Hand-over note: clockwork singing bird box

I visited a jeweller with eleven shops. They want a clockwork singing bird box for the table: on a touch the lid flies open, a small feathered bird comes up, sings and moves, then lies down, and the lid shuts. It is sold as a wedding and retirement present. They guarantee it for five years and mend it at their own bench, so every repair is their cost.

What they need:

- 150 boxes a year.
- Closed, it must fit the recess of their presentation case: 120 mm long, 85 mm deep, 50 mm high. It should weigh no more than 600 g.
- The outside must look like chased silver on every side that a guest sees.
- The bird must be at least 20 mm long from beak to tail. It turns to both sides, and beak, wings and tail move with the song.
- The song must glide like a real bird's, over at least four semitones, and have trills.
- One performance lasts 8 to 20 seconds and ends by itself. One winding gives at least three.
- Guests will touch it. A finger (about 2 N) that presses the bird down, stops it from turning or lifts the lid must not bend anything.
- The lid must stay shut when the box is turned upside down.
- The key gets lost in most homes, so it must have its place in the box.
- Window samples play 20 times a day for five years, with only oiling in between. Rooms are dry, 15 to 30 °C.
- The bench has watchmaker's tools, a soldering lamp and no special machines. The movement must come out whole, and a damaged bird must be replaceable on its own.

They would pay about 2,500 euros a box, and won't fund large tooling.

Materials, processes and suppliers are ours to choose.

The designer's answer:

**What the song and the guests ask**

Twenty songs a day for five years is 36,500 songs. The tune has 40 notes, so the air valve makes about 1.5 million strokes. The loads are small; room, friction and timing decide this design.

**1. The bird lies down instead of sinking**

The bird is 25 mm long and stands nearly 15 mm from belly to crown. A straight lift needs a well of that size, with a guide below it, just where the levers cross the case. So the bird stands on a post in a block that tips back by 90°, and lies in an oval opening of 44 × 35.6 under the lid. A flap in the grille drops ahead of it.

**2. Motor on the right, air on the left**

Two brass plates, 12.9 apart, carry the movement. A fusee would even out the torque, but one as large as the 26 mm barrel would fill the middle, where the train stands. A going barrel is enough if the song's length may vary.

The bought spring is 10 × 0.25 × 760. It gives 205,000 × 10 × 0.25³ / 12 / 760 × 2π = 22 N mm a turn. From 180 N mm wound down to 110 is 3.2 turns. One turn is one song, so every cam sits on the barrel and timing can't drift.

**3. A rubbing governor**

The train is 8.4 × 3.5 × 3.5 = 103 to the bellows crank, and another 6.5 to the governor. At 26° a second a song takes 13.8 s and the governor runs at 2,900 rpm. The barrel delivers 0.11 N m × 0.45 rad/s = 50 mW. An air fly of 5 mm radius has a tip speed of 1.5 m/s and takes less than 1 mW. Two steel shoes in a fixed 9.8 mm drum do the braking.

**4. One whistle with a piston**

A row of pipes plays steps; a piston glides. It changes the pipe from 17 to 25 mm, about six semitones.

The crank rocks one board between two chambers. Its throw of 2.3 acts 36.7 from the hinge, so a stroke gives 4.6 / 36.7 × 28.9² / 2 × 16 = 0.84 mL, or 12 mL/s at 7.4 turns a second. At 0.55 kPa the jet leaves at 30 m/s through 0.44 mm², at most 13 mL/s, and only during notes. A sprung reservoir evens this out. Pumping at 0.6 kPa takes 2 × 0.84 × 0.6 / 2π = 0.16 N mm on average; the crank gets 110 / 103 = 1.07 before losses.

The song cams go round the drum. At the valve cam's radius of about 16 mm, trill notches 5° apart are 1.4 mm apart. On the small cams above, at 6 to 9 mm, they would be 0.5 to 0.8 mm apart, less than a notch's own width of 1 mm.

**5. Springs move what guests touch; cams only draw back**

- **Lift.** The lever's spring gives 38 N mm. Over its 30 mm arm that is 1.27 N on the rack, or 2.3 N mm at the pinion of 1.8 radius. The return spring takes about 1 of this. The bird, some 2 g, needs about 0.2.
- **Swivel.** A rack inside the hollow lift arbor turns the post, and stays in mesh as the bird lies down. It travels π × 1.8 = 5.7 mm for 180°. Springs drive it both ways, so a held bird feels about 0.1 N at its tail while the song runs on.
- **Lid.** One sprung lever throws it open to 74°, and a weaker one shuts it. By hand it goes on to a stop at 90°. Drawing the opening lever back costs the barrel 43 × 14.8° / 40° = 16 N mm of its 110, friction aside.
- **Beak, wings, tail.** The valve lever also lifts a rod in the hollow post. It tips one rocker that moves all three, so they keep time with the notes.

**6. A case that looks like silver at the price**

Solid silver would put a bullion bill on every box. The wall, top, eagle slide, key compartment and door are lost-wax brass with the relief cast in, under 20 µm of silver. That needs no large tools. The lid is embossed from 0.7 nickel silver: at the wall's 1.25 it would weigh 1.8 times as much, and its springs would have to grow. The key lies behind a door in the back.

**7. How the pieces are made at 150 a year**

- Plates, wheels, cams, levers and the bird's frame: laser-cut, then reamed or tapped in jigs. Wheels are hobbed on their bores, cams milled to their curves.
- Cam levers: 16MnCr5, ground to 1 mm, with only the noses case-hardened and polished.
- Barrel arbor and train pinions: C45, hardened, with ground pivots that run in brass.
- Air chamber, brackets and post block: milled C360 brass. The air passages are drilled, so there are no hoses.
- Bellows: aluminium boards, skins of 0.03 mm, card ribs.
- Bird: drawn brass foil shells, resin beak, feathers.
- Bought: mainspring, DIN 84 screws, ISO 2338 pins, a DIN 6799 clip, an ISO 2339 taper pin, pivot wire, feathers, glass eyes. There is no wiring.

**8. Assembly and service**

1. Solder top to wall and the knuckles to the top, then silver them. Fit the key compartment and slide.
2. Build barrel, whistle and bellows. Glue each skin with its chamber wide open, so that it is never stretched.
3. Set pillars, train, barrel, song levers and air chamber on the bedplate. Set the valve with its eccentric, reached from below.
4. Add the upper plate with the lift, then governor, cams and levers from below upwards.
5. Fit flap and grille. Drop the finished bird through block and pinion and clip it.
6. Pass the movement in from below, fit the base with three screws, then hang the lid on its pin.

For repair, warm the shellac on the hinge pin, take off the lid and undo three screws. The movement then comes out whole. One clip frees the bird, and its body shells come off their pins when warmed.

**9. Check against the brief**

- **Recess:** met. 104 long, 73.7 deep over the eagle's beak, 42.4 high over the lid's button, within 120 × 85 × 50.
- **Mass:** met on an estimate of 480 g against 600.
- **Silver look:** met; wall, top, lid, eagle and door are silvered.
- **Bird:** met. 25 mm long against 20; turns 90° to each side. Beak, wings and tail swing up to 42°, 21° and 6°.
- **Glide and trills:** about six semitones by calculation; sound to be tested.
- **Song length:** estimated at 11 to 17 s with the state of wind; to be tested. It stops itself by a lever that catches the governor.
- **Three songs:** not shown. 3.2 turns leave 0.2 over; whether 110 N mm still drives train and cams against friction has to be worked out and tested.
- **Finger:** holding the bird and lifting the lid work against springs; to be tested. At its stop the lid puts 2 N × 35.5 / 2.6 = 27 N on the tongue's heel; the bending there has to be worked out. Pressing the bird down works against a spring too, but only while it faces left, as it does when it rises and lies down. Turned to the right, it lands with its head on the grille, and its thin shell may dent: missed there. Before release, the post must get a stop that turns with it and meets the frame before the bird meets the grille, whichever way it faces but left; its place and load have to be worked out, and the post's slot may have to grow. A push forwards meets the block's stop: 2 N × 21.4 / 2.7 = 16 N on a 1 mm pin, about 170 MPa. A beak pinched shut during a note would overbend its leaf spring. Before release, that leaf must take the full bend without a set; its length, thickness and alloy have to be worked out, and a softer one may open the beak more slowly. The model still lacks both the post's turning stop and such a leaf.
- **Upside down:** to be tested, with a slim margin. The closing lever gives about 1.6 N mm at the hinge; the lid's 8 g at 18 mm take 1.4. Before release, a stronger closing spring has to be worked out against the opening lever's reserve.
- **Key:** met; 26 long and 12 wide, in a room of 33.8 × 14.8.
- **Five years in a window:** to be tested. The busiest springs are worked hard for the room they have. Their fatigue, and the governor's wear over 24 million turns, have to be worked out; skins and oil must be tried at 15 and 30 °C.
- **Repair:** met in layout; time to be tested.
- **Price:** not costed. Parts, tools and hours for 150 a year must be priced against 2,500 euros a box. Plated castings, laser-cut flat parts and bought small parts serve it.

Still open: no stop-work, so the mainspring's two hooks take the full wind, with the strip at 180 / (10 × 0.25² / 6) = 1,730 MPa; its life over 12,000 windings has to be worked out, and may call for stop-work or another spring. The opening lever has least in hand near 65°, an estimated 1.3 times what is needed, so its friction has to be measured. The 0.03 mm skins need careful hands.

design.py (build123d, millimetres) builds the pieces and their assembly, and ends with product, the parts list, where each made piece names the folder of its shop programs. Its other words: bodies: what moves as one, the first standing still; joins: how the copies of a body hold; joints: a tree, each at 0 in the pose drawn; flexible: thin and springy; stops: copies that meet at the end of a range; loops: pins that close a linkage; couples: gears, screws, belts and cables; followers: pushed along until they touch; springs: their two ends; order: each copy with the way it comes from, and how far; show: about six seconds of the product at work; slings: cloth or cord fast to two bodies; bends: pressed aside as the other moves; yearly: how many are made in a year; spec: the ratings, loads, sizes and flows of such a product; drives: what moves each axis; tolerances: datums, sizes and fits that matter, by piece. Part 1 of 5:

FILE: design.py
"""Singing bird box: a clockwork bird that rises from a chased silver case, sings and lies down again."""

import functools
import math
from bisect import bisect

from build123d import *


# ---------------------------------------------------------------- case
HALF_LENGTH = 52
FRONT = [(0, -33.1), (4, -34.3), (11, -34.9), (20, -34), (27, -32.9), (33, -32.5), (40, -33.1)]  # from the notch
END = [(50.5, 21), (51.3, 14), (HALF_LENGTH, 7), (51.8, 2.6), (51.1, 0)]  # to the notch
BACK = [(25, 34.2), (0, 34.6)]
CORNER_X, CORNER_FRONT, CORNER_BACK, CORNER_R = 45, -28, 27.5, 5.5
RIM_TOP, RIM_LOW, RIM_W, RIM_EDGE, UNDER_EDGE = 34, 31, 2.8, 0.5, 1
GROUND_Z, CEILING_Z = 33.7, 32.6  # faces of the top panel
WALL_IN, WALL_T = 1.8, 1.25
FOOT_IN, FOOT_H = 1, 3.3
SEAM = 0.05  # room for solder
SPIGOT_IN, SPIGOT_Z, SPIGOT_PLAY, SEAT_CUTTER = WALL_IN + 0.45, 30.8, 0.1, 2  # the wall's milled top and its seat in the rim
RELIEF_H, RELIEF_SINK = 0.75, 0.15
OVAL_A, OVAL_B, BEZEL_TOP = 22, 17.8, 37.3
# Sections of the bezel, as (distance from the opening, height)
BEZEL_FACE = [(8, 33.2), (7.8, 34.5), (6, 35), (5.8, 35.3), (1.6, 36.8), (1.3, BEZEL_TOP), (0.1, BEZEL_TOP)]
BEZEL_ROOM = [(6, 32), (5.3, 34.05), (1.5, 35.5), (0, 35.6), (0, BEZEL_TOP - 0.3), (0.4, BEZEL_TOP + 0.1)]
WREATH_TIES, WREATH_REEDS = 10, (2.3, 3.7, 5.1)
HINGE_Y, HINGE_Z, HINGE_HALF, KNUCKLE_D, HINGE_PIN = 17.3, 37.5, 10.5, 2.2, 1
TONGUE_W, TONGUE_R, TONGUE_TAIL, TONGUE_T = 4, 1.3, 9.4, 1.2
TONGUE_LAP, OIL_HOLE = 2.4, (0.7, 240)  # the tongue reaches this far under the dome; diameter and angle
HEEL_TOP, HEEL_PAD = 2.6, (2.8, 18.9, 20.5)  # the lid's back stop: a heel on the tongue, and half width, y, y of its pad on the bezel
LID_A, LID_B, LID_Y, LID_RIM, LID_CROWN, LID_T = 23, 18.1, -0.1, 1.3, 2.9, 0.7
LID_BACK = HINGE_Y - 1.4  # straight edge at the hinge
LID_OPEN, LID_STOP, TAIL_LEAN = 74, 90, 35  # the tongue's tail leans forward when the lid is open
EAGLE_X, EAGLE_Z, EAGLE_BACK, EAGLE_T, SLIDE_TRAVEL = 27.6, 26.8, -33.9, 1.6, 4
EAGLE_WING = [(0, 1.7), (2.4, 1.5), (5, 2.1), (9, 1.9), (12.2, 1.5), (12.4, 0.6), (9.4, -0.6), (6, -1.5), (3.4, -1.3), (0, -2.4)]
EAGLE_TAIL, EAGLE_EDGE, EAGLE_EYE = [(1.5, -2), (2.1, -6.8), (0, -7.2)], 0.35, (0.38, -4, 0.3)
STEM_W, STEM_H, PAD_OUT, PAD_IN = 7, 2.4, -32, -28.8  # the slide's stem and its pads on the wall
SLIDE_FINGER, SLIDE_EAR, SLIDE_HORN_X = (-3, -3.4), (-7, 0), 9
HORN_NECK, HORN_HEAD, HORN_L = 1.1, 2.2, 2.8  # horns that the loops of springs go round
BASE_Z, BASE_T, KEY_HOLE = 1.6, 0.5, 7
CASE_LUGS, LUG_R, LUG_H = [(-44.3, 26.2), (44.3, 26.2), (-6, -29.2)], 2.3, 3.6
TRAY_W, TRAY_H, TRAY_Z, TRAY_BACK, TRAY_FRONT, TRAY_T = 36, 17, 16, 26, 33.2, 1.1  # key compartment
TRAY_PLAY, TRAY_SCREW, TRAY_EAR, TRAY_LUG_H = 0.25, (20.4, 28.6), (2.1, 1.2), 3  # room for the castings' scatter; half width and thickness
DOOR_PIVOT, DOOR_OPEN, DOOR_GAP, DOOR_HOLE = (32.1, 10), 104, 0.3, 3.6
DOOR_LEAF, DOOR_LOBE, LEDGE_X, LEDGE_Y, KEY_REST_X = (15.8, 2.4, 0.4), (-1, -0.4, 0.7), (-15, -10), 30.4, (-6, -4)
KEY_D, KEY_L, KEY_SLOT, KEY_BOW, SQUARE, SOCKET_L = 4.6, 14, 3, (12, 15, 1.2), 2.5, 3.5

# ---------------------------------------------------------------- grille
GRILLE_Z, GRILLE_T, GRILLE_A, GRILLE_B, GRILLE_BORDER = 34.4, 0.8, 22.3, 18.1, 1.5
GRILLE_SCREWS, GRILLE_THREAD, GRILLE_PILLAR = [(10.8, -9.3), (-5, 15.5)], 1.2, 2.8
POST_SLOT, TONGUE_GAP_Y, WEB = 3.2, 12.1, 0.8
VEIN_W, VEIN_DEEP = 0.15, 0.3  # the scrolls' modelling is engraved as lines
BIRD_GAP = [(-POST_SLOT, -7), (-4.8, -3.8), (-7.8, -0.8), (-9.8, 3.2), (-11.8, 5.6), (-15, 7.2), (-14.6, 9.8), (-11, 12.2), (-6.5, 12.8),
            (-2.8, 9.8), (0, 6.8), (4, 4.8), (9, 3.8), (14, 3), (15.9, -0.5), (14.7, -3.5), (10, -4.3), (5.2, -5), (POST_SLOT, -7)]
# Pierced scrolls, as (x, y, radius, angle of the eye, hand)
GRILLE_SCROLLS = [(8.8, 12.2, 3.2, 200, 1), (14.6, 8.4, 3.8, 120, -1), (8.8, 6.6, 2.7, 0, 1), (18.6, 2.6, 3, 300, 1), (18.6, -3, 2.9, 90, -1),
                  (15.4, -7.6, 2.9, 200, 1), (6.6, -8.6, 2.8, 60, -1), (6.8, -13.6, 2.8, 170, 1), (12, -12.4, 2.6, 40, -1), (4.6, 15, 2.6, 300, -1),
                  (3, 10.6, 2.6, 160, 1), (-1.4, 10.4, 2.2, 20, -1), (-6.8, -7.2, 3.1, 100, 1), (-7.2, -12.9, 3.2, 30, -1), (-12.9, -9.6, 3.5, 330, 1),
                  (-11.2, -3.2, 3.3, 200, -1), (-17.6, -4.2, 3.4, 60, 1), (-13.6, 2.2, 3, 290, 1), (-19, 1.8, 2.9, 180, -1),
                  (-17.8, 7, 2.4, 90, 1), (-5.2, 14.4, 2.6, 240, 1), (-10.2, 13.8, 2.4, 0, -1)]
FLAP_SCROLLS = [(-12, 8.4, 2.8, 180, 1), (-6.8, 7.6, 3.3, 60, -1), (-5.6, 1.6, 3.2, 300, 1), (0.2, 0.2, 3.6, 120, -1),
                (6.2, -0.6, 3.2, 240, 1), (12, -0.8, 3.3, 20, -1)]
FLAP_Z, FLAP_LAP, FLAP_FRONT, FLAP_EAR = 33.3, 0.5, -5.5, (6, 3)  # ear: y and length of its mortise

# Chasing. A stroke is (kind, width, x, y, x, y, ...) along its spine; a boss is ("boss", width, x, y).
# One quarter of the top
TOP_CHASING = [
    ("scroll", 1.9, 25, -16.5, 21.5, -20.5, 20, -26, 17.5, -29.6, 13.5, -30.2, 11, -27, 11.8, -23.9, 14.6, -23.4, 16, -25.2, 14.8, -26.6),
    ("boss", 1.9, 14.2, -25.8),
    ("leaf", 1.3, 19.6, -24, 18.4, -27.2, 16.2, -28.4, 14, -28.2),
    ("leaf", 1.4, 21, -19.6, 19.8, -22.2, 17.8, -23, 16.6, -22.2),
    ("leaf", 1.3, 21.2, -24, 21.4, -27.6, 20.4, -30.4),
    ("leaf", 1.2, 21.4, -26.6, 22.8, -28.8, 24.8, -29.6),
    ("scroll", 2, 31, -16.2, 27, -15.8, 23.6, -18.4, 22.6, -23, 24.8, -27.4, 29, -28.3, 32, -25.4, 31.6, -21.8, 28.8, -20.7, 27.2, -22.4),
    ("boss", 2, 28, -23.3),
    ("leaf", 1.5, 23.9, -19, 24.2, -21.4, 26, -22.2),
    ("leaf", 1.5, 23.4, -22.4, 24.8, -24.6, 27, -24.6),
    ("leaf", 1.5, 24.6, -25.6, 27.2, -26.6, 29.4, -25.8, 30, -24),
    ("leaf", 1.6, 29.6, -16.8, 26.8, -17.2, 25.8, -18.8, 27.2, -19.8),
    ("leaf", 1.4, 32, -16.4, 29.8, -17.8, 28, -18.4),
    ("leaf", 1.2, 30.6, -14.6, 27.8, -13.8, 25.6, -14.6),
    ("leaf", 1.4, 31, -13.6, 29.4, -12.4, 28.2, -11),
    ("scroll", 2, 32.6, -13.8, 31, -9, 32, -4, 36, -1.1, 41, -1.4, 45, -4.6, 45.8, -8.6, 43, -11, 39.8, -10.2, 39.4, -7.6, 41.2, -6.8),
    ("boss", 2, 41.6, -8.1),
    ("leaf", 2.2, 34.4, -12.4, 33.2, -8.6, 33.8, -3.8),
    ("leaf", 1.3, 35.2, -11.4, 35.4, -8.6, 37, -6.4),
    ("leaf", 1.6, 38.6, -2, 36, -2.6, 35.4, -4.2, 36.8, -5),
    ("leaf", 1.5, 38.4, -2.2, 41.2, -3.2, 43.2, -5.4),
    ("leaf", 1.3, 36.8, -8.8, 37.8, -5.8, 40.6, -4.8),
    ("leaf", 1.4, 36.2, -0.6, 33.4, -0.9, 30.8, -2.4),
    ("leaf", 1.4, 41.6, -0.6, 45, -1, 47.6, -1.4),
    ("leaf", 1.6, 43.4, -1.8, 46, -3.4, 48.4, -4.6),
    ("leaf", 3.6, 34.4, -14, 37, -14.2, 40.6, -14.8, 44.6, -15.6),  # pheasant
    ("boss", 2.4, 33.7, -14.7),
    ("leaf", 1.2, 42.6, -12.8, 45.8, -11.6, 48.2, -8.2),
    ("leaf", 1.2, 43.4, -13.6, 46, -13, 48, -11.6),
    ("leaf", 1.1, 44, -14.6, 46, -14.6, 47.6, -14.2),
    ("leaf", 1.1, 44, -16, 46, -16.4, 47.4, -16.4),
    ("leaf", 1.2, 36, -12.8, 38.4, -12.4, 41.4, -13),
    ("leaf", 1.2, 36, -15.8, 38.6, -16.6, 42.2, -16.8),
    ("reed", 1.1, 32.4, -17, 37, -17.8, 42, -18.6, 47.4, -18.1),
    ("leaf", 1.6, 38.6, -21.2, 35.6, -19.4, 32.6, -19.4),
    ("leaf", 1.5, 37.8, -22.4, 35.2, -22.6, 33.8, -24.6, 34.4, -26),
    ("leaf", 3.4, 44.2, -29.2, 41.2, -26.4, 37, -23.8),  # parrot
    ("boss", 2.2, 35.2, -27.2),
    ("leaf", 1.5, 38.8, -19.6, 41.6, -22.6, 44.6, -27),
    ("leaf", 1.3, 36.4, -26.2, 38.8, -28, 41.8, -29.2),
    ("leaf", 1.3, 42, -19.6, 43.8, -22, 44.8, -24.6),
    ("leaf", 1.6, 46.4, -29, 46.6, -24.6, 45.6, -19.6),
    ("leaf", 1.1, 31, -28.6, 34.6, -29, 38.4, -29.2),
    ("scroll", 1.4, 10.4, -30.8, 7, -29.4, 4.2, -27, 1.8, -26.6, 0.9, -28.2, 2, -29.2),
    ("leaf", 1.5, 3.2, -26.2, 6, -27, 8.4, -26.8, 9.4, -25),
    ("leaf", 1.5, 3, -28, 4.4, -29.6, 5.4, -31.4),
    ("leaf", 1.1, 6, -27.8, 8.2, -28.6, 10, -28.4),
]
# The pheasant's scale feathers, as (x, y) of their roots
SCALES = [(34.8, -13.6), (35, -14.7), (36.2, -13.1), (36.4, -14.2), (36.2, -15.3), (37.8, -13.7), (38, -14.8), (37.8, -15.9), (39.4, -13.3),
          (39.6, -14.4), (39.6, -15.5), (41.2, -13.9), (41.2, -15), (41.3, -16.1)]
SCALE_L, SCALE_W, SCALE_SLOPE, SCALE_RISE = 2.2, 1.1, -12, 2.7
# Half of the front, as (x, z)
FRONT_CHASING = [
    ("leaf", 2.4, 0.6, 4.6, 1.8, 9, 2.4, 14.6),
    ("leaf", 2.2, 2.4, 4.4, 4.2, 8.6, 4.6, 13.6, 4, 16.4),
    ("leaf", 1.8, 0.7, 14, 1.2, 19, 2.8, 21.8, 4.2, 20.4),
    ("leaf", 2.4, 0.9, 19, 1.4, 23.6, 0.9, 28),
    ("scroll", 2, 5.4, 12, 8, 17, 10.8, 22, 10.8, 27, 7.6, 29.4, 4.8, 27.6, 5.2, 24.8, 7.4, 24.4),
    ("boss", 1.9, 7.3, 25.9),
    ("leaf", 1.9, 7.8, 16.4, 8.6, 19.8, 7.6, 22, 6.2, 21.4),
    ("leaf", 1.8, 9, 17.6, 12.6, 21.6, 16, 26.6),
    ("leaf", 1.7, 9.6, 17.6, 15, 21.2, 21.6, 23.4),
    ("scroll", 1.7, 9.8, 17, 14, 19, 18, 19.6, 19.4, 18.2),
    ("scroll", 2, 5.2, 6, 6.4, 11, 9.2, 14, 12, 13.8, 12.4, 11.8),
    ("leaf", 1.5, 6.4, 12.4, 8.4, 15, 10.6, 16),
    ("scroll", 1.9, 18, 9.4, 14, 10.6, 10, 9.4, 8.8, 6.4, 11, 4.5, 13.8, 5, 14.2, 7.2, 12.8, 8),
    ("boss", 1.8, 11.9, 7),
    ("leaf", 1.8, 17.6, 8.6, 17.8, 13.4, 16.6, 16.8, 15, 16),
    ("leaf", 1.5, 18.2, 11, 19.4, 16, 22.4, 18.8, 26.6, 19.6),
    ("leaf", 3.2, 15, 4.6, 19.4, 9.6, 24, 14.8),  # eagle
    ("leaf", 1.5, 18.6, 7, 21.4, 9.2, 24, 11),
    ("leaf", 5.6, 27.4, 17.8, 27.6, 13.6, 27.4, 7.8),
    ("boss", 2.6, 24.4, 16.2),
    ("leaf", 3.2, 39.4, 5, 35.4, 9.6, 31, 14.8),
    ("leaf", 1.5, 36, 6.6, 33.2, 8.8, 31, 11),
    ("leaf", 1.6, 19, 4.6, 23.6, 5.6, 28, 4.8, 35, 6.2),
    ("leaf", 1.2, 26, 6, 23.6, 7.2, 21.6, 7.2),
    ("leaf", 1.8, 30.6, 20.6, 34.8, 17, 36.2, 10.6),
    ("leaf", 1.3, 29.6, 19.8, 32.2, 17.8, 33.4, 15.6),
    ("scroll", 1.4, 33, 19.6, 36.6, 15.6, 38, 11, 39.8, 9.4),
    ("reed", 1, 31, 21.4, 36, 19.4, 39.8, 16.6),
    ("scroll", 2.2, 33, 21.8, 39, 20.6, 43.4, 21.8, 45.2, 25.6, 43.4, 28.6, 41, 27.8),
    ("leaf", 1.6, 39.6, 20, 43, 19.4, 45.6, 20.4),
    ("leaf", 2.2, 39.4, 17, 42.6, 16.6, 45.6, 15.4),  # cluster of leaves
    ("leaf", 2.2, 39.6, 16, 39.8, 13.4, 41.4, 10.8),
    ("leaf", 2, 40.8, 15.4, 42.6, 13.6, 43.8, 11.4),
    ("leaf", 1.6, 43.4, 14.6, 45, 13, 45.6, 10.4),
    ("leaf", 1.9, 41.4, 11, 42, 8.4, 42.8, 5.2),
    ("leaf", 1.9, 43.4, 11, 44.6, 8.4, 45.2, 5.2),
]
# The feathers of the front's eagles, as (x, z) of their roots and the way that they point
PLUMES = [(26.6, 14.6, -95), (28.2, 14.6, -85), (25.8, 12.6, -100), (27.4, 12.4, -90), (29, 12.6, -80), (26.5, 10.4, -95), (28.3, 10.4, -85),
          (22.9, 14.2, -130), (22.9, 12.6, -130), (21, 12, -130), (20.9, 10.4, -130), (19, 9.6, -130),
          (32, 14.3, -50), (32, 12.7, -50), (33.7, 12.2, -50), (33.8, 10.6, -50), (35.6, 9.8, -50)]
CORNER_HUSKS, HUSK_W, HUSK_L = (10.4, 16.8, 23.2, 29.6), 1.7, 5.8  # a chain of husks hangs on each corner
# On the left half only, where the right one has the slide
LEFT_CHASING = [
    ("scroll", 1.9, 13.6, 24.6, 18, 28.2, 23, 29, 26.4, 26.8, 25.6, 23.8, 22.8, 24.2),
    ("boss", 1.8, 23.2, 26),
    ("leaf", 1.5, 17.4, 25.4, 19.4, 26.2, 21, 25.6),
    ("scroll", 1.8, 38.6, 23.2, 36, 27.6, 32, 29, 29, 27, 29.8, 24, 32.6, 24.2),
    ("boss", 1.8, 32.2, 26.1),
    ("leaf", 1.6, 27.6, 20.6, 27.7, 22.4, 27.7, 25),
    ("leaf", 1.4, 39.4, 24.6, 38.8, 27.2, 37, 29.6),
]
# Half of an end, as (y, z)
END_CHASING = [
    ("leaf", 2.6, 0.8, 4.6, 1.6, 14, 1, 27),
    ("leaf", 2.2, 2.2, 4.6, 4.2, 10, 4.2, 17),
    ("scroll", 2.2, 4.6, 5.4, 6.6, 16, 9.6, 24.6, 16, 28, 22.6, 24.6, 23.6, 18.4, 19.4, 14.4, 14.6, 16, 14, 20.4, 17, 22),
    ("boss", 2.4, 17.8, 20),
    ("leaf", 2, 7.4, 17, 10.4, 21.4, 12.6, 22.6),
    ("leaf", 2, 12, 25.6, 16.6, 25, 20.4, 22),
    ("leaf", 2, 6.6, 14, 10, 16, 12, 15),
    ("leaf", 1.8, 7.6, 21, 6, 25, 4, 28.6),
    ("scroll", 2, 6, 8, 10, 12, 15, 11.6, 16.6, 8, 14.4, 5.4, 11.8, 6.6),
    ("boss", 2, 12.6, 8),
    ("leaf", 2.2, 17, 12.4, 21.6, 11.6, 26.6, 13.6),
    ("leaf", 2.2, 18, 10.6, 22, 7.4, 26.6, 5.6),
    ("leaf", 1.8, 24.6, 17, 26.4, 23, 25.6, 29),
]
BACK_SHIFT = 19.4  # the back carries the chasing of the ends on both sides of its door
FOOT_CURLS = (8, 17, 26, 35, 43)
# Half of the lid, as (x, y): horns of plenty, fruit, a spread eagle and a ribbon
LID_RELIEF, LID_BUTTON = 0.6, ("boss", 2.4, 0, 1.2)
LID_MIDDLE = [("leaf", 3, 0, -7.4, 0, -2.6, 0, 3), ("boss", 2.4, 0, 4.4), ("boss", 2.2, 0, -9.6), ("boss", 2.4, 0, 8), ("boss", 1.8, 0, -15),
              ("boss", 2, 0, 12.8)]
LID_CHASING = [
    ("scroll", 2.8, 1.4, -9.4, 5.4, -8.4, 10, -5.8, 13, -1.6),
    ("leaf", 1.5, 0.6, -11.2, 3.6, -11.6, 7.4, -11.2, 10.6, -12.4),
    ("leaf", 1.5, 0.6, -12.6, 3, -14.4, 6.6, -14),
    ("leaf", 1.6, 7.4, -9.6, 11.2, -9.4, 14.4, -10),
    ("scroll", 1.5, 11.8, -7.4, 15.8, -7.4, 18.4, -5, 17.4, -3.2),
    ("boss", 2, 15.2, -4.6), ("boss", 2.6, 15.6, 0.8), ("boss", 2.4, 12.6, 2), ("boss", 2.6, 19, -0.8), ("boss", 2.4, 18.2, 3),
    ("boss", 2.6, 14.8, 4.4), ("boss", 2.2, 11.6, 5.2), ("boss", 2.4, 13, 8), ("boss", 2.2, 16.2, 7.2), ("boss", 1.8, 8.6, -14.2),
    ("leaf", 1.7, 1.6, 0.6, 5.2, 3, 9.8, 3.6),
    ("leaf", 1.6, 2, -0.8, 6.2, 0.6, 10.8, 0.6),
    ("leaf", 1.5, 2, -2.4, 6, -1.6, 10, -2),
    ("leaf", 1.4, 1.8, -4, 5, -3.6, 8.4, -4.2),
    ("leaf", 1.3, 1.2, -5.8, 3.4, -5.8, 6, -6.2),
    ("scroll", 1.5, 1.8, 3, 3.8, 5.6, 7, 7.2, 9.4, 6),
    ("scroll", 1.5, 1.6, 7, 2, 10, 4.4, 11.2, 5.8, 9.6),
    ("leaf", 1.7, 1.4, 12, 4, 13.4, 7.8, 13),
    ("leaf", 1.8, 6.6, 8.6, 8.6, 10.8, 12, 11),
    ("boss", 1.6, 3.9, 8.4),
]
# Half of the door, as (x, z)
DOOR_CHASING = [("scroll", 1.8, 0.6, 13, 4, 18.6, 9, 20.6, 13, 18.4, 12.4, 14.8, 9.4, 14.6), ("boss", 2, 9, 16.8),
                ("leaf", 1.6, 1.6, 12.6, 4.6, 14, 6.6, 16.8), ("leaf", 1.6, 0.8, 15.4, 1.2, 18, 2.6, 20.4)]

# ---------------------------------------------------------------- frame of the movement
PLATE_T, BED_Z, UPPER_Z = 1.6, 4.4, 18.9
BED_TOP, UPPER_TOP = BED_Z + PLATE_T, UPPER_Z + PLATE_T
BED_X, BED_FRONT, BED_BACK = 46.9, -28.9, 28.6
BED_WINDOWS = [(-33, -24.5, -10, 24), (-44, -38.5, -10, 21), (-18.5, -3.5, 8, 24), (-18, -5.5, -25.5, -18), (11, 38, -21.5, -10), (3, 36, 19, 24.6)]  # x, x, y, y
UPPER_PLATE = [(-18, -17), (8, -17), (13, -24), (22, -24), (27, -20.5), (46.8, -20.5), (46.8, 21.5), (40, 22), (38, 24.4), (-11, 24.4), (-18, 17)]
PILLARS, PILLAR_D, SPIGOT, PILLAR_THREAD = [(43.6, -17), (43.6, 18.2), (-5, -13.6), (-12, 3)], 5, 3, 4.6
PRESS, TIGHT, PLAY, SHAKE = 0.03, 0.01, 0.05, 0.1  # interference of turned seats and of pins, running clearance, end shake
LEAD, GRIND_STOCK = 0.1, 0.1  # lead-in of turned ends, and what is left a side for grinding
LEVER_T, STUD_D, STUD_NECK, STUD_THREAD, NOSE_R = 1, 5, 3, 3.6, 0.5  # levers on studs are ground to their thickness, within 0.005
LINK_NECK, LINK_FLANGE, LINK_SEAT = 2.4, 3.4, 0.3  # the small bush of rod, bell crank and flap arm
HEADS = {1.2: (2.3, 0.8, 0.25), 1.6: (3, 1, 0.35), 2: (3.8, 1.3, 0.4)}  # DIN 84: head diameter, head height, pitch
CLIP_GROOVE, CLIP_D, CLIP_T = 1.5, 4, 0.4  # DIN 6799
POST_PIN, NECK_SHARE, POST_HEAD, POST_OVER = 1.5, 0.6, 0.4, 0.006  # spring posts and fingers; turned posts are m6
POST_HOLE, PIN_HOLE = POST_PIN - TIGHT, 1 - TIGHT  # reamed for pins of 1.5 and 1
STEADY_HOLE, STEADY_FIT = 3, 1.02  # depth in a bracket, and diameter where both holes are reamed together

# ---------------------------------------------------------------- motor and train
BARREL = (29.5, 2)
BARREL_Z, BARREL_BORE, BARREL_ROOF, GEAR_Z, GEAR_TOP = 6.5, 23.6, 17.5, 17.2, 18.7
DRUM_STEPS, DRUM_FLAT = (25.6, 26, 26.4), 12.5  # seats of the pitch and valve cams, and the drum above them
COVER_D, COVER_T, BARREL_JOURNAL, CAM_SEAT, CAM_FLAT = 24.2, 0.8, 6, 5, 1.9
ARBOR_CORE, ARBOR_JOURNAL, ARBOR_PIVOT, SQUARE_END = 6.4, 4, 2.5, 0.4
ARBOR_PIVOT_L, ARBOR_BEARING = 3, 4.5  # the bearing is reamed to 0.5 short of this depth, and so 1 past the pivot's end
HOOK_D, HOOK_Z, HOOK_DEEP, HOOK_SUNK = 2, 12.1, 3, 0.2
HOOK_NECK, HOOK_HEAD, HOOK_RIVET = (1.3, 0.45), (1.9, 0.3), (2.5, 0.3)  # diameters and lengths
SPRING_EYE, SPRING_TAIL = (3.5, 2.4), 4  # a hole-end clock spring: its eyes, and the strip beyond a hook
SPRING_W, SPRING_T, SPRING_HALF_TURNS = 10, 0.25, 32  # 760 long; 0.18 N m wound, and 0.11 after the third song
RATCHET_R, RATCHET_ROOT, RATCHET_TEETH, RATCHET_Z = 6.5, 5.5, 16, 3.3
TAPER_PIN, TAPER_HOLE, TAPER_Z = (0.8, 5), 0.85, 2.8  # an ISO 2339 pin through the square keeps the ratchet on
CLICK, CLICK_FOOT, CLICK_PIN, CLICK_TIP, CLICK_LEAF_T = (-8, 6.4), (14.8, 9.5), (15.4, 6.3), (-1.9, 7.85), 0.8  # from the barrel's axis
CLICK_SEAT, CLICK_HEAD = 2, (3.8, 0.6)
# Stages as (module, teeth of the wheel, direction to the next arbor); 103 turns of the crank and 669 of the governor to one song
STAGES, LEAVES, SHIFT, BACKLASH = [(0.4, 84, 150), (0.3, 35, 148), (0.3, 35, 190), (0.3, 65, -53)], 10, 0.35, 0.03
PINION_Z = [(16.6, 18.6), (15.1, 17.1), (13.6, 15.6), (20.9, 22.9)]
WHEEL_T, WHEEL_SEAT, STAFF_D, PIVOT_D, CRANK_JOURNAL = 1, 2, 1.9, 1.2, 2.2
CRANK_Z, CRANK_T, CRANK_R, CRANK_ANGLE, CRANK_SEAT = 20.8, 1.6, 2.3, 75, 1.5
ROTOR_R, LUG_TIP, LUG_ANGLE, SHOE_PIN_R, SHOE_R, SHOE_T, BRAKE_R = 4.3, 5.5, 60, 3.1, 4.75, 1.2, 4.9
COCK_R, COCK_LOW, COCK_ROOF, COCK_TOP, COCK_SEAT = 6, 24.2, 25.4, 27, 23.9
COCK_FOOT, COCK_PINS, COCK_ELBOW = (-3.2, 0.6), [(0.6, 1.6), (-7.4, 1.2)], (-7.4, 10)

# ---------------------------------------------------------------- levers and cams
# Levers: pivot, centre of the nose, and height of the stud. The noses are case-hardened and polished; the arms stay soft
PITCH_PIVOT, PITCH_NOSE, PITCH_STUD = (10.3, -3.5), (13.4, 3.4), 3
VALVE_PIVOT, VALVE_NOSE, VALVE_STUD, VALVE_TIP = (5.5, 3.5), (17.8, -9.4), 7.4, 0.2
STOP_PIVOT, STOP_NOSE, STOP_STUD = (19, -14), (20.6, -1.2), 2.4
SWIVEL_PIVOT, SWIVEL_NOSE, SWIVEL_STUD = (17.5, 15.5), (31, 9), 5.4
LIFT_PIVOT, LIFT_NOSE, LIFT_STUD = (17, -20), (22.6, -0.8), 7.4
LID_PIVOT, LID_NOSE, LID_STUD = (38, 16.5), (26.7, 7.3), 9.4
CLOSER_X, CLOSER_D, CLOSER_H, CLOSER_SEAT = 1, 3, 3, 1.2  # the stud on the closing lever
OPENER_H = 1  # a like stud on the lid lever stands 1.1 above the middle of the shut tail's tip; the lever can droop 0.4
ECCENTRIC_D, ECCENTRIC_T, ECCENTRIC_THROW, ECCENTRIC_TAIL = 4.2, 1.5, 0.3, (2.5, 0.4)  # it sets the valve's lap; length and radius of its tail
ECCENTRIC_BOSS, ECCENTRIC_WAY = 1.6, 3.6  # radius of the lever's end, and width of the driver's way through the bedplate
PAD_R, STOP_TIP, STOP_TAIL_Y = 1.2, (3.1, -0.4), -25.6
PITCH_EDGE_SPAN = 17  # half the angle of the pitch lever's round edge
# Tension springs: the eye on the lever, and the post
STOP_SPRING, LID_SPRING = [(20.2, -9.4), (31, -10.6)], [(37.4, 22.4), (22.5, 22.4)]
LIFT_SPRING, CLOSING_SPRING = [(20.8, -12.4), (32.8, -13.8)], [(43.5, 16.5), (43.5, 3)]
SWIVEL_SPRING = [(15.5, 21.2), (29, 19)]
EYE_R, EYE_D, CAM_WASHER_T, SPACER_D, SPACERS, CAM_NIP = 1.1, 0.8, 0.3, 8, (1, 2), 0.3
# One turn of the barrel is one song. Phases are degrees from rest.
PHASE = 255
VALVE_SWING, PITCH_SWING, STOP_SWING, LID_SWING, CLOSING_SWING = -3.7, 12, -5, -14.8, -15.9
VALVE_PUSH, BELL_SWING, ROCKER_SWING, WING_SWINGS = 1.5, 6.35, 6, (20.7, 17.2)  # what the valve lever moves
NOTES = [(22, 1), (31, 1), (77, 6), (136, 1), (145, 1), (154, 1), (197, 3), (240, 14), (264, 1)]  # start, and how long the valve is held open
NOTE_RISE, NOTE_FALL = 5, 2.5
# In a trill the valve is held 0.35 open, and each notch of the cam lets it shut with 0.25 of lap: 4 to 7 notes a second
TRILLS = [(41, 5), (93, 7), (164, 5), (210, 4), (273, 5)]  # start and notches
TRILL_SHARE, TRILL_RISE, TRILL_PITCH, NOTCH_DEEP, NOTCH_CLIMB = 0.6, 3, 5, 0.46, 40
TUNE = [(20, 0), (28, -0.8), (33, -0.4), (39, -1), (45, -1), (72, 0.2), (77, 0.2), (81, 0.6), (84, 0.3), (87, 0.7), (90, 0.4), (96, 1), (102, 1),
        (130, -0.6), (136, -0.6), (143, 0.2), (149, -0.5), (156, 0.3), (168, -1), (180, -1), (194, -0.2), (199, -0.2), (203, 0.2), (207, -0.2),
        (214, 0.6), (222, 0.6), (236, -0.6), (242, -0.6), (246, -0.1), (249, -0.4), (253, 0), (257, 0), (260, 0.3), (272, -1), (282, -1), (304, 0)]
DANCE = [(22, 1), (66, 0), (80, 0), (104, 0.65), (116, 0.65), (146, 0.05), (160, 0.05), (190, 0.85), (204, 0.85), (246, 0), (264, 0), (302, 1)]
# Lid and bird are sprung, and fly up when their levers drop off the cams; on the cams' ramps, weaker springs put them away.
# The lift lever then stands clear of its cam, takes up the play of rack and pinion, and holds the post block on its stop.
# The bird is turned by springs too, so that it can be held at any place while the song runs on.
RISING = [(12, 1), (14.3, -0.2), (302.5, -0.2), (322, 1)]
OPENING = [(5, 1), (9, 0), (314, 0), (354, 1)]
STOPPING = [(-5, 0), (-1.5, 1), (1.5, 1), (11, 0)]

# ---------------------------------------------------------------- bellows and whistle
CHEST_X, CHEST_Y, CHEST_TOP, CHEST_WALL, CHEST_COVER = (-45.5, -20), (-27.2, -13), 27, 5, 0.5
CHEST_BAND, VALVE_ROOM = (-43.5, -22, 17.5, 25), (-32.4, -29, 11.1)  # x, x, z, z of the wind chest and of its lower part
CHEST_SCREWS, COVER_SCREWS = [(-41, -18), (-31, -23)], [(-41.5, 12), (-23, 8.2)]
CHEST_PINS = [(-43, -24.5), (-23.5, -17)]  # steady pins
BOARD_T, CHAMBER_W, BOARD_X, BOARD_END, BELLOWS_Z, GROOVE = 1.5, 5.5, -22.5, 19, (6.8, 26.8), 1
BOARDS = [BOARD_X - k * (BOARD_T + CHAMBER_W) for k in range(4)]  # left faces: fixed, moving, fixed, reservoir
SKIN_T, FOLD, LAP, END_LAP = 0.03, 3.2, 2, 2.6  # the bellows' skin, its fold, and how far it stands in from the boards' sides and ends
SKIN_TAB, SKIN_FRAME = 1.2, 3  # width of its glued tabs, and of the frame that is glued on the moving board
RIB_T, RIB_W, RIB_SET, RIB_L, RIB_FREE = 0.1, 3, 0.5, 27, 1.8  # card ribs; the skin stays bare at the creases and corners
FLAP_T, LEATHER_T = 0.05, 0.2  # the pumps' valves and the relief valve
HINGE_T, HINGE_SLIT, HINGE_GAP, HINGE_LEGS = 0.35, 0.4, 1, (1.4, 3)  # a board's hinge, its free length, and its depth in air chamber and board
TENON = (6, 6)  # y and length
PORTS, PORT_D, INLET_Z, OUTLET_Z, INLET_Y = (-24.6, -32.9), 1.8, 13.9, 19.6, -16
FLAP_VALVE, RELIEF_VALVE = (3.4, 5.6, FLAP_T), (7, 9.4, LEATHER_T)
# The reservoir holds 0.5 to 0.6 kPa, and its relief valve opens at 0.8 when it is full
RELIEF_D, RELIEF_BUTTON, RELIEF_PIP, RELIEF_LEAF, RELIEF_BLOCK = 5, (6.4, 0.3), (1.5, 0.5), (11.2, 2, 0.1), (3, 4, 0.6)
ROD_PIN_Y, LUG_TENON, RESERVOIR_HORN, RELIEF_PORT = 24.2, (20.6, 22), (3, 29), (10, 16.8)
WHISTLE_Y, WHISTLE_Z, WHISTLE_D, WHISTLE_BORE, WHISTLE_X = -23.6, 12, 5, 4, (-23, 11.6)
PLUG_L, PLUG_SEAT, WINDWAY, MOUTH_L, LIP_ANGLE = 4, 4.3, 0.3, 1, 30  # the bore's wall, and so the lip's edge, lies in the middle of the jet
PISTON_X, PISTON_L, PISTON_ROD, PISTON_PIN_X = 1.9, 3.5, 2, 21  # the pipe is 17 to 25 long: 4.6 to 3.2 kHz
CAP_NOSE, VENT, FINE = (2.9, 4), (0.8, 10.2), 0.04  # diameter and length of the rod's guide; diameter and x; play of piston and rod
PISTON_TRAVEL, GUIDE_W, PITCH_POST_X, PITCH_SPRING_Z = [-4.6, 4.6], 1.6, 3.5, 7.4
SADDLE_X, SADDLE_TOP = -1, 10.3  # the whistle's second bearing
VALVE_Y, VALVE_D, VALVE_PLAY, VALVE_NECK, VALVE_NECK_D, VALVE_LEAD = -19.5, 2.5, 0.03, (-28.3, -24), 1.4, 0.15
VALVE_LAND, VALVE_FLOOR, VALVE_VENT, DUCT_X = -34.5, -42, 1, -25.5

# ---------------------------------------------------------------- lift and swivel
LIFT_Z, POST_Y = 31.6, -12.4
RACK_M, RACK_PINION, RACK_SHIFT, RACK_FACE, RACK_D, COLLAR_D = 0.3, 12, 0.2, 1.9, 2.5, 3.8
# The lift arbor is hollow, and the swivel rack slides in it, so that the bird stays in mesh as it lies down
LIFT_STEM, LIFT_TUBE, TUBE_END, TUBE_FLOOR, WINDOW_HALF = 1.5, 3.3, 6.4, -11.2, 2.3
BLOCK_HALF, BLOCK_Y, BLOCK_Z, BLOCK_SLOT, BLOCK_SLOT_Y = 2.8, (-14.4, -7.4), (27.4, 34.2), 2, -10.1
BLOCK_HEEL, UPRIGHT_PIN = (-9.2, 30.4), 5  # y and z where the block's stop face ends; length of its pin
SWIVEL_RACK_X, SWIVEL_TEETH, SWIVEL_PAD_Y = (-7.5, 7.8), (-8, 2), -9
SWIVEL_BRACKET, SWIVEL_NOTCH = (2.9, 13.2, -11.8, -6.8), (25.3, 33.1)
SWIVEL_SCREW, SWIVEL_PIN = (11, -9.3), (7.4, -9.3)
LIFT_X, LIFT_RACK_Y, LIFT_TEETH = -13, (-19.5, -2.2), (-3, 5)
LIFT_BRACKET, LIFT_EAR, PINION_ROOM = (-16.2, -10.2, -15, -5.5), -14.05, 4.8
LIFT_SCREW, LIFT_PIN = (-13.2, -12), (-13.2, -7.6)
FLAP_PIVOT, FLAP_PIN, LIFTER_PIVOT = (20, 30), (3.8, 31.6), (-3.1, 31.8)  # y and z
FLAP_BRACKET_X, FLAP_SCREW_Y, FLAP_PIN_Y = (-17.4, -13.4), 12.6, 9.4
BELL_PIVOT, BELL_TOE, ROD_FOOT = (4.9, 23.6), 0.8, 25

# ---------------------------------------------------------------- bird; u runs forward from the post, v to its left
# Sections of the body, as (u, z, slope, half height, half width)
BODY = [(-8.4, 42.4, -6, 1.5, 2.4), (-6, 42.1, -5, 2.3, 2.8), (-2.5, 41.8, 0, 3.3, 3.4), (1, 42.4, 20, 4.1, 3.7), (3.7, 44.2, 45, 3.9, 3.6),
        (5.4, 46.8, 62, 3, 3), (6.4, 49, 68, 2.65, 2.65), (7, 50.6, 70, 2.5, 2.5)]
DOWN, SHELL_T, SHELL_SEAM = 0.2, 0.35, 0.02  # thickness of the plumage and of the shells, and room for shellac at their rims
TRACTS = [0, 1.9, 2.9, 4.3, 5.6, 9.1]  # back, mantle, breast, throat and head, in sections from the tail
POST_D, POST_SEAT, POST_JOURNAL, POST_COLLAR, POST_FLOOR, POST_TOP, POST_BORE = 3.4, 2, 2.4, 4.4, 39, 40.9, 0.9
POST_FOOT, POST_RELIEF, SEAT_FLAT, SEAT_PLAY = 26.3, (1.1, 5.6), 0.8, 0.03  # a flat on post and lift arbor drives and times each pinion
POST_SPIGOT, POST_COLLAR_H = 2.4, 0.7  # the sleeve of the bird's frame is pressed on the post, down to its collar
ROD_D, ROD_HEAD, ROD_LIFT = 0.82, (1.5, 0.5), 0.6
THIN, CHEEK_V, BIRD_PIN = 0.5, 0.35, 0.6  # the frame's sheet, half the room between its cheeks, and its pins
TAIL_PIVOT, BEAK_PIVOT, BEAK_ARM, BEAK_ARM_ANGLE, KNOB_R = (-5.7, 42.2), (8, 49.7), 2, 226, 0.45
BREAST_PIN, TAIL_PIN_L, BREAST_PIN_L, BEAK_LEVER_T = (5, 42.6), 5.2, 5.5, 0.6  # this pin and the tail's pivot carry the shells
BEAK_ROOT, BEAK_TIP, BEAK_R, BEAK_OPEN = (8.7, 50.3), (11.6, 49.5), 1.15, 42
BEAK_SET, BEAK_TANG = (0.25, -0.1), (1.1, 0.35)  # u and z of the lower beak from the upper; length and depth of its tang
BEAK_BOSS, BEAK_ROOM = 1.6, 0.2  # diameter of the lever's boss, and its room under the upper beak
BEAK_WAY, POST_WAY = (7.2, 11, 48.1, 51.5), POST_D + 0.04  # u, u, z, z of the way for the beak
WING_U, WING_PIVOT_V, WING_Z, WING_V, WING_LEAN, WING_RISE = -0.25, 2.05, 42.2, 3.7, 8, -0.3
WING_FRONT, WING_TIP, WING_H, FOIL, BULKHEAD_SEAT, WING_FOOT = 3.4, -6.8, 2.2, 0.2, 44.3, 1.3
WING_SOCKET, WING_SPIGOT, WING_WAY = (1.5, 0.7, 0.3), 0.8, (1, -1.3, 2.6)  # diameter, depth and floor of a wing's socket; half width, z, z of its way
TAIL_ROOT, TAIL_L, TAIL_HALF, TAIL_SLOPE, TAIL_T = (-8.6, 42.4), 4.9, 2.9, 13, 0.3
EYE_AT, EYE_BALL = (7.8, 101), 1.3  # section and angle
ROCKER_SPRING = (2.7, 40.6, 43.2)  # u, and z of its ends
BEAK_LEAF, BEAK_LEAF_ROOT, BEAK_LEAF_ANGLE, BEAK_LEAF_SEAT = (5.8, 0.1), (3.45, 43.35), 56, 1.3
# Rows of feathers on each tract, as (section, feathers on a side, length in sections)
FEATHER_ROWS = [[(0.9, 6, 0.85), (1.85, 7, 0.85)], [(2.85, 9, 0.88)], [(3.58, 8, 0.62), (4.27, 9, 0.62)], [(4.92, 8, 0.58), (5.57, 7, 0.58)],
                [(6.6, 7, 0.95), (7.75, 5, 1.05)]]


# ================================================================ helpers
LOW = (Align.CENTER, Align.CENTER, Align.MIN)


def between(table, x):
    """The value at x of a rising table of (x, value)."""
    k = min(max(bisect(table, (x,)), 1), len(table) - 1)
    (a, u), (b, v) = table[k - 1], table[k]
    return u + (v - u) * (x - a) / (b - a)


def polar(r, angle, about=(0, 0)):
    return about[0] + r * math.cos(math.radians(angle)), about[1] + r * math.sin(math.radians(angle))


def stroke(lay, kind, width, *xy, high=RELIEF_H):
    """One rounded stroke of relief. lay(a, b, h) is the point h above the ground at (a, b)."""
    if kind == "boss":
        xy = (xy[0] - width / 2, xy[1], *xy, xy[0] + width / 2, xy[1])
    spine = Edge.make_spline([Vector(a, b) for a, b in zip(xy[::2], xy[1::2])])
    count = max(8, round(spine.length / 1.6))
    sections = []
    for k in range(count + 1):
        t = k / count
        t = (t + (1 - math.cos(math.pi * t)) / 2) / 2
        swell = {"boss": math.sqrt(4 * t * (1 - t)), "reed": min(1, 5 * math.sqrt(t * (1 - t))),
                 "leaf": math.sin(math.pi * t ** 1.5) ** 0.6, "scroll": (0.45 + 0.55 * t) * min(1, 5 * math.sqrt(t * (1 - t)))}[kind]
        half, rise = width * (0.12 + 0.46 * swell), min(high, 0.36 * width) * swell - 0.05
        p, way = spine @ t, spine % t
        left, right = (lay(p.X - s * way.Y * half, p.Y + s * way.X * half, -RELIEF_SINK) for s in (1, -1))
        crest = Vector(lay(p.X, p.Y, rise)) * 2 - (Vector(left) + Vector(right)) / 2
        sections.append(Wire([Edge.make_bezier(left, crest, right), Edge.make_line(right, left)]))
    return Solid.make_loft(sections)


def chasing(lay, strokes, high=RELIEF_H):
    return [stroke(lay, *one, high=high) for one in strokes]


def courses(strokes, count=3):
    """Strokes are laid in courses, each over the one before."""
    return [strokes[k::count] for k in range(count)]


def both_sides(solids, plane=Plane.YZ):
    return solids + [one.mirror(plane) for one in solids]


def swung(point, pivot, angle):
    dx, dy = point[0] - pivot[0], point[1] - pivot[1]
    return polar(math.hypot(dx, dy), math.degrees(math.atan2(dy, dx)) + angle, pivot)


def bearing(a, b):
    return math.degrees(math.atan2(b[1] - a[1], b[0] - a[0]))


def toward(a, b, distance):
    return polar(distance, bearing(a, b), a)


def seen_from(origin, point):
    return point[0] - origin[0], point[1] - origin[1]


def bar(*nodes):
    """A flat arm through round nodes (x, y, radius)."""
    links = []
    for (*a, r), (*b, s) in zip(nodes, nodes[1:]):
        way, turn = bearing(a, b), math.degrees(math.acos((r - s) / math.dist(a, b)))
        p, q, u, v = polar(r, way + turn, a), polar(r, way - turn, a), polar(s, way - turn, b), polar(s, way + turn, b)
        links.append(Face(Wire([Edge.make_three_point_arc(p, polar(r, way + 180, a), q), Edge.make_line(q, u),
                                Edge.make_three_point_arc(u, polar(s, way, b), v), Edge.make_line(v, p)])))
    return links

def shape(*points):
    """A polygon that faces up."""
    face = Face(Wire.make_polygon(points))
    return face if face.normal_at().Z > 0 else Face(Wire.make_polygon(points[::-1]))


def disc(centre, d):
    return Face(Wire.make_circle(d / 2, Plane((*centre, 0))))


def slab(x0, x1, y0, y1, z0, z1):
    return Solid.make_box(x1 - x0, y1 - y0, z1 - z0, Plane((x0, y0, z0)))


def bore(start, way, d, depth, point=False):
    """A hole, with the cone of the drill if it is blind."""
    at = Plane(start, z_dir=way)
    hole = Solid.make_cylinder(d / 2, depth, at)
    return hole.fuse(Solid.make_cone(d / 2, 0, 0.3 * d, at.offset(depth))) if point else hole


def tapped(start, way, d, depth):
    """A blind thread at its major diameter, over its deeper core hole."""
    pitch = HEADS[d][2]
    return bore(start, way, d - pitch, depth + 2 * pitch, True).fuse(bore(start, way, d, depth))


def turned(*steps, bore_d=0, lead=LEAD):
    """A body of revolution from steps (diameter, from z, to z), with a lead-in at both ends."""
    side = [point for d, low, high in steps for point in ((d / 2, low), (d / 2, high))]
    (r, low), (s, high) = side[0], side[-1]
    side = [(r - lead, low), (r, low + lead), *side[1:-1], (s, high - lead), (s - lead, high)] if lead else side
    return Solid.revolve(Plane.XZ * shape((bore_d / 2, low), *side, (bore_d / 2, high)), 360, Axis.Z)


def teeth(module, count, shift):
    """An involute wheel with a tooth on +x."""
    r = module * count / 2
    base, tip, root = r * math.cos(math.radians(20)), r + module * (1 + shift), r - module * (1.25 - shift)
    involute = lambda radius: math.tan(a := math.acos(min(base / radius, 1))) - a
    thick = module * (math.pi / 2 + 2 * shift * math.tan(math.radians(20))) - BACKLASH
    half = lambda radius: math.degrees(thick / (2 * r) + involute(r) - involute(radius))
    edges = []
    for k in range(count):
        a, b = 360 * k / count, 360 * (k + 1) / count
        up, down, on = ([polar(x, c + s * half(x)) for x in (root, (root + tip) / 2, tip)] for c, s in ((a, -1), (a, 1), (b, -1)))
        edges += [Edge.make_three_point_arc(*up), Edge.make_line(up[2], down[2]), Edge.make_three_point_arc(*down[::-1]), Edge.make_line(down[0], on[0])]
    return Face(Wire(edges))


def toothed(module, count, shift, low, high):
    return Solid.extrude(Pos(0, 0, low) * teeth(module, count, shift), (0, 0, high - low))


def plate(faces, thickness, holes=(), windows=(), origin=(0, 0)):
    """A flat piece from its outline, its holes (centre, diameter) and its windows, drawn about origin."""
    with BuildPart() as piece:
        with BuildSketch():
            with Locations((-origin[0], -origin[1])):
                for face in faces:
                    add(face)
                for face in [*windows, *(disc(*hole) for hole in holes)]:
                    add(face, mode=Mode.SUBTRACT)
        extrude(amount=thickness)
    return piece.part


def built(body, plus=(), less=()):
    """A piece from its main body, what stands on it and what is cut from it."""
    with BuildPart() as piece:
        add(body)
        for feature in plus:
            add(feature)
        for feature in less:
            add(feature, mode=Mode.SUBTRACT)
    return piece.part


def folded(panels, thickness):
    """Sheet that is folded from one blank, at a radius of its thickness. A panel is (the panel that it hangs on, the corners of its middle surface),
    and its first two corners lie on the fold. Gives the flat faces, and each fold as (the line where it begins, axis, angle)."""
    radius, faces, tangents, folds = 1.5 * thickness, [Face(Wire.make_polygon(corners)) for _, corners in panels], [], []
    for k, (parent, (a, b, *_)) in enumerate(panels[1:], 1):
        along = (b - a).normalized()
        inward = [along.cross(faces[n].center() - a).cross(along).normalized() for n in (parent, k)]
        setback = radius / math.tan(math.radians(inward[0].get_angle(inward[1]) / 2))
        tangents.append([(n, Plane(a + way * setback, along, way)) for n, way in zip((parent, k), inward)])
        for n, tangent in tangents[-1]:
            faces[n] = faces[n].split(tangent)
    for sides in tangents:
        spans = [sorted(p.X for corner in faces[n].vertices() if abs((p := tangent.to_local_coords(Vector(corner))).Z) < 1e-5) for n, tangent in sides]
        (_, begins), (_, ends) = sides
        line = [begins.origin + begins.x_dir * x for x in (max(span[0] for span in spans), min(span[-1] for span in spans))]
        way = ends.z_dir.cross(begins.z_dir).normalized()
        folds.append((line, Axis(begins.origin + begins.z_dir.cross(way) * radius, way), 180 - begins.z_dir.get_angle(ends.z_dir)))
    return faces, folds


def oblong(x0, x1, y0, y1):
    return shape((x0, y0), (x1, y0), (x1, y1), (x0, y1))


def rounded(radius, *points):
    face = shape(*points)
    return face.fillet_2d(radius, face.vertices())


# ================================================================ places that follow from the sizes
ARBORS = [BARREL]
for module, count, way in STAGES:
    ARBORS.append(polar(module * (count + LEAVES) / 2, way, ARBORS[-1]))
SECOND, THIRD, CRANK, GOVERNOR = ARBORS[1:]
CRANK_PIN, ROD_PIN = polar(CRANK_R, CRANK_ANGLE, CRANK), (BOARDS[1] + BOARD_T / 2, ROD_PIN_Y)
ROD_Z = CRANK_Z + CRANK_T + LINK_SEAT
PITCH_Z, VALVE_Z = BED_TOP + PITCH_STUD, BED_TOP + VALVE_STUD
STOP_Z, SWIVEL_CAM_Z, LIFT_CAM_Z, LID_CAM_Z = (UPPER_TOP + h for h in (STOP_STUD, SWIVEL_STUD, LIFT_STUD, LID_STUD))
VALVE_AXIS_Z, VALVE_EDGE_X = VALVE_Z + LEVER_T / 2, BELL_PIVOT[0] + BELL_TOE
RACK_R, RACK_HEAD, RACK_PITCH = RACK_M * RACK_PINION / 2, RACK_M * (RACK_PINION + 2 + 2 * RACK_SHIFT), math.pi * RACK_M
RACK_OFFSET = RACK_R + RACK_M * (RACK_SHIFT - 1) + RACK_D / 2  # from the pinion's axis to the rack's
LIFT_Y, LIFT_RACK_Z, CLOSING_Z = POST_Y + RACK_OFFSET, LIFT_Z - RACK_OFFSET, LID_CAM_Z - LEVER_T
SWIVEL_TRAVEL, LIFT_TRAVEL = math.pi * RACK_R, math.pi * RACK_R / 2
SWIVEL_PAD, LIFT_PAD = (SWIVEL_RACK_X[1] + POST_PIN / 2, SWIVEL_PAD_Y), (LIFT_X, LIFT_RACK_Y[0] - 1 - PAD_R)
SWIVEL_ARM, LIFT_ARM = math.dist(SWIVEL_PAD, SWIVEL_PIVOT), math.dist(LIFT_PAD, LIFT_PIVOT)
SWIVEL_SWING = 360 - math.degrees(math.acos((SWIVEL_PAD[0] + SWIVEL_TRAVEL - SWIVEL_PIVOT[0]) / SWIVEL_ARM)) - bearing(SWIVEL_PIVOT, SWIVEL_PAD) % 360
LIFT_SWING = 180 - math.degrees(math.asin((LIFT_PAD[1] - LIFT_TRAVEL - LIFT_PIVOT[1]) / LIFT_ARM)) - bearing(LIFT_PIVOT, LIFT_PAD) % 360
LID_TOUCH_Z = LID_CAM_Z + LEVER_T + OPENER_H - LEAD
OPENER = (0, HINGE_Y - (HINGE_Z - LID_TOUCH_Z) * math.tan(math.radians(TAIL_LEAN)) + TONGUE_T / 2 / math.cos(math.radians(TAIL_LEAN)) + CLOSER_D / 2)
ECCENTRIC = (VALVE_EDGE_X + ECCENTRIC_D / 2, VALVE_Y + ECCENTRIC_THROW)  # its screw, with the valve shut
HINGE_LINE, SKIN_END, POST_SHOULDER = CHEST_Y[1] + HINGE_GAP / 2, BOARD_END - END_LAP, BLOCK_Z[1] + PLAY + POST_COLLAR_H
CLOSER = (CLOSER_X, HINGE_Y - (TONGUE_TAIL - TONGUE_T / 2) * math.sin(math.radians(TAIL_LEAN)) - TONGUE_T / 2 - CLOSER_D / 2)
HEEL_FACE = [(BLOCK_HEEL[0], BLOCK_Z[0]), (BLOCK_Y[1], BLOCK_HEEL[1])]
UPRIGHT_STOP = polar(0.5, bearing(*HEEL_FACE) - 90, toward(*HEEL_FACE, 0.7))
TRAY_LOW, TRAY_SCREWS = TRAY_Z - TRAY_H / 2, [(side * TRAY_SCREW[0], TRAY_SCREW[1]) for side in (-1, 1)]
CLIP_Z, JET = BLOCK_Z[0] - PLAY - CLIP_T, PLUG_SEAT / 2 - WINDWAY
FLAP_ARM_X, LIFTER_X = (x - LINK_SEAT - LEVER_T for x in (FLAP_BRACKET_X[0], LIFT_BRACKET[0]))
LIFTER_PIN = (LIFT_RACK_Y[1] + 0.5, LIFT_RACK_Z)
FINGER = (EAGLE_X + SLIDE_FINGER[0], EAGLE_Z + SLIDE_FINGER[1])
STOP_TAIL = (FINGER[0] + SLIDE_TRAVEL + POST_PIN / 2 + PAD_R + PLAY, STOP_TAIL_Y)
KNUCKLE_L, SOCKET, CAM_TOP, POST_SLOT_HALF = HINGE_HALF - TONGUE_W / 2 - SHAKE, SQUARE + 0.1, LID_CAM_Z + LEVER_T - CAM_NIP, CHEEK_V + THIN + 0.02
SLIDE_PLATE_Y = PAD_IN + PLAY
SLIDE_SLOT, DOOR_HALF = (EAGLE_X - STEM_W / 2, EAGLE_X + STEM_W / 2 + SLIDE_TRAVEL), TRAY_W / 2 - TRAY_T - DOOR_GAP
KEY_Y, KEY_Z = TRAY_BACK + TRAY_T + KEY_D / 2 + SHAKE, TRAY_Z - TRAY_H / 2 + TRAY_T + KEY_BOW[0] / 2
# Posts of tension springs, as (height of the loop, half length of the neck, height of the end that is pressed in)
SPRING_POSTS = {"Pitch post": (PITCH_SPRING_Z, 1, BED_Z), "Stop post": (STOP_Z + LEVER_T / 2, 1.1, UPPER_Z), "Lid post": (LID_CAM_Z + LEVER_T / 2, 1.5, UPPER_Z),
                "Lift post": (LIFT_CAM_Z + LEVER_T / 2, 1.3, UPPER_Z), "Closing post": (CLOSING_Z + LEVER_T / 2, 1.2, UPPER_Z),
                "Swivel post": (SWIVEL_CAM_Z + LEVER_T / 2, 1.3, UPPER_Z)}
PISTON_PIN_NECK = (NECK_SHARE, PITCH_SPRING_Z - 1, PITCH_SPRING_Z + 1)
KNOB, SPRING_PIN = polar(BEAK_ARM, BEAK_ARM_ANGLE, BEAK_PIVOT), (ROCKER_SPRING[0], ROCKER_SPRING[1] - BIRD_PIN / 2)


# ================================================================ case
def half_outline(inset):
    """The right half of the serpentine plan, inset from the rim's edge, from the front notch to the back."""
    r = CORNER_R - inset
    front = [(x, y + inset) for x, y in FRONT] + [(CORNER_X, CORNER_FRONT - r)]
    near = [(CORNER_X + r, CORNER_FRONT)] + [(x - inset, -y) for x, y in END]
    far = [(CORNER_X + r, CORNER_BACK)] + [(x - inset, y) for x, y in END]
    back = [(CORNER_X, CORNER_BACK + r)] + [(x, y - inset) for x, y in BACK]
    spline = lambda points, *ways: Edge.make_spline([Vector(p) for p in points], [Vector(w).normalized() for w in ways])
    corner = lambda a, y, angle, b: Edge.make_three_point_arc(a, polar(r, angle, (CORNER_X, y)), b)
    return [spline(front, (1, -0.4), (1, 0)), corner(front[-1], CORNER_FRONT, -45, near[0]), spline(near, (0, 1), (-0.4, 1)),
            spline(far, (0, -1), (-0.4, -1)), corner(far[0], CORNER_BACK, 45, back[0]), spline(back, (-1, 0), (-1, 0))]


def plan(inset, z=0):
    return Pos(0, 0, z) * Face(Wire(both_sides(half_outline(inset))))


def wall_ground(side, inset=WALL_IN):
    """Lays a point on the "front", "end" or "back" of the wall."""
    edges = half_outline(inset)
    points = [edge @ (k / 40) for edge in {"front": edges[:2], "end": edges[3:5], "back": edges[4:]}[side] for k in range(1, 40)]
    table = sorted((p.Y, p.X) if side == "end" else (p.X, p.Y) for p in points)
    if side == "end":
        return lambda a, z, h: (between(table, a) + h, a, z)
    return lambda a, z, h: (a, between(table, a) + (h if side == "back" else -h), z)


def oval(distance, z):
    return Pos(0, 0, z) * Wire([Edge.make_ellipse(OVAL_A + distance, OVAL_B + distance)])


def wreath():
    """Three reeds round the bezel, bound by crossed ribbons: those of the right half, and the reeds that cross the middle."""
    mean = (OVAL_A + OVAL_B) / 2 + WREATH_REEDS[1]
    slope = sorted(BEZEL_FACE[3:5])
    lay = lambda s, d, h: ((OVAL_A + d) * math.sin(s / mean), -(OVAL_B + d) * math.cos(s / mean), between(slope, d) + h)
    pitch = 2 * math.pi * mean / WREATH_TIES
    reeds = lambda s: [("reed", 1.2, s + 1.7, d, s + pitch / 2, d, s + pitch - 1.7, d) for d in WREATH_REEDS]
    strokes = []
    for k in range(WREATH_TIES // 2):
        s = (k + 0.5) * pitch
        strokes += [("reed", 0.9, s - 1.1, 2, s, 3.7, s + 1.1, 5.4), ("reed", 1.2, s + 1.3, 2, s, 3.8, s - 1.3, 5.4)]
        strokes += reeds(s) if k < WREATH_TIES // 2 - 1 else []
    return chasing(lay, strokes), chasing(lay, reeds(-pitch / 2))


def wall_seat(inset):
    """The room for the wall's top."""
    return Solid.extrude(plan(inset, RIM_LOW - 1), (0, 0, CEILING_Z - RIM_LOW + 1))
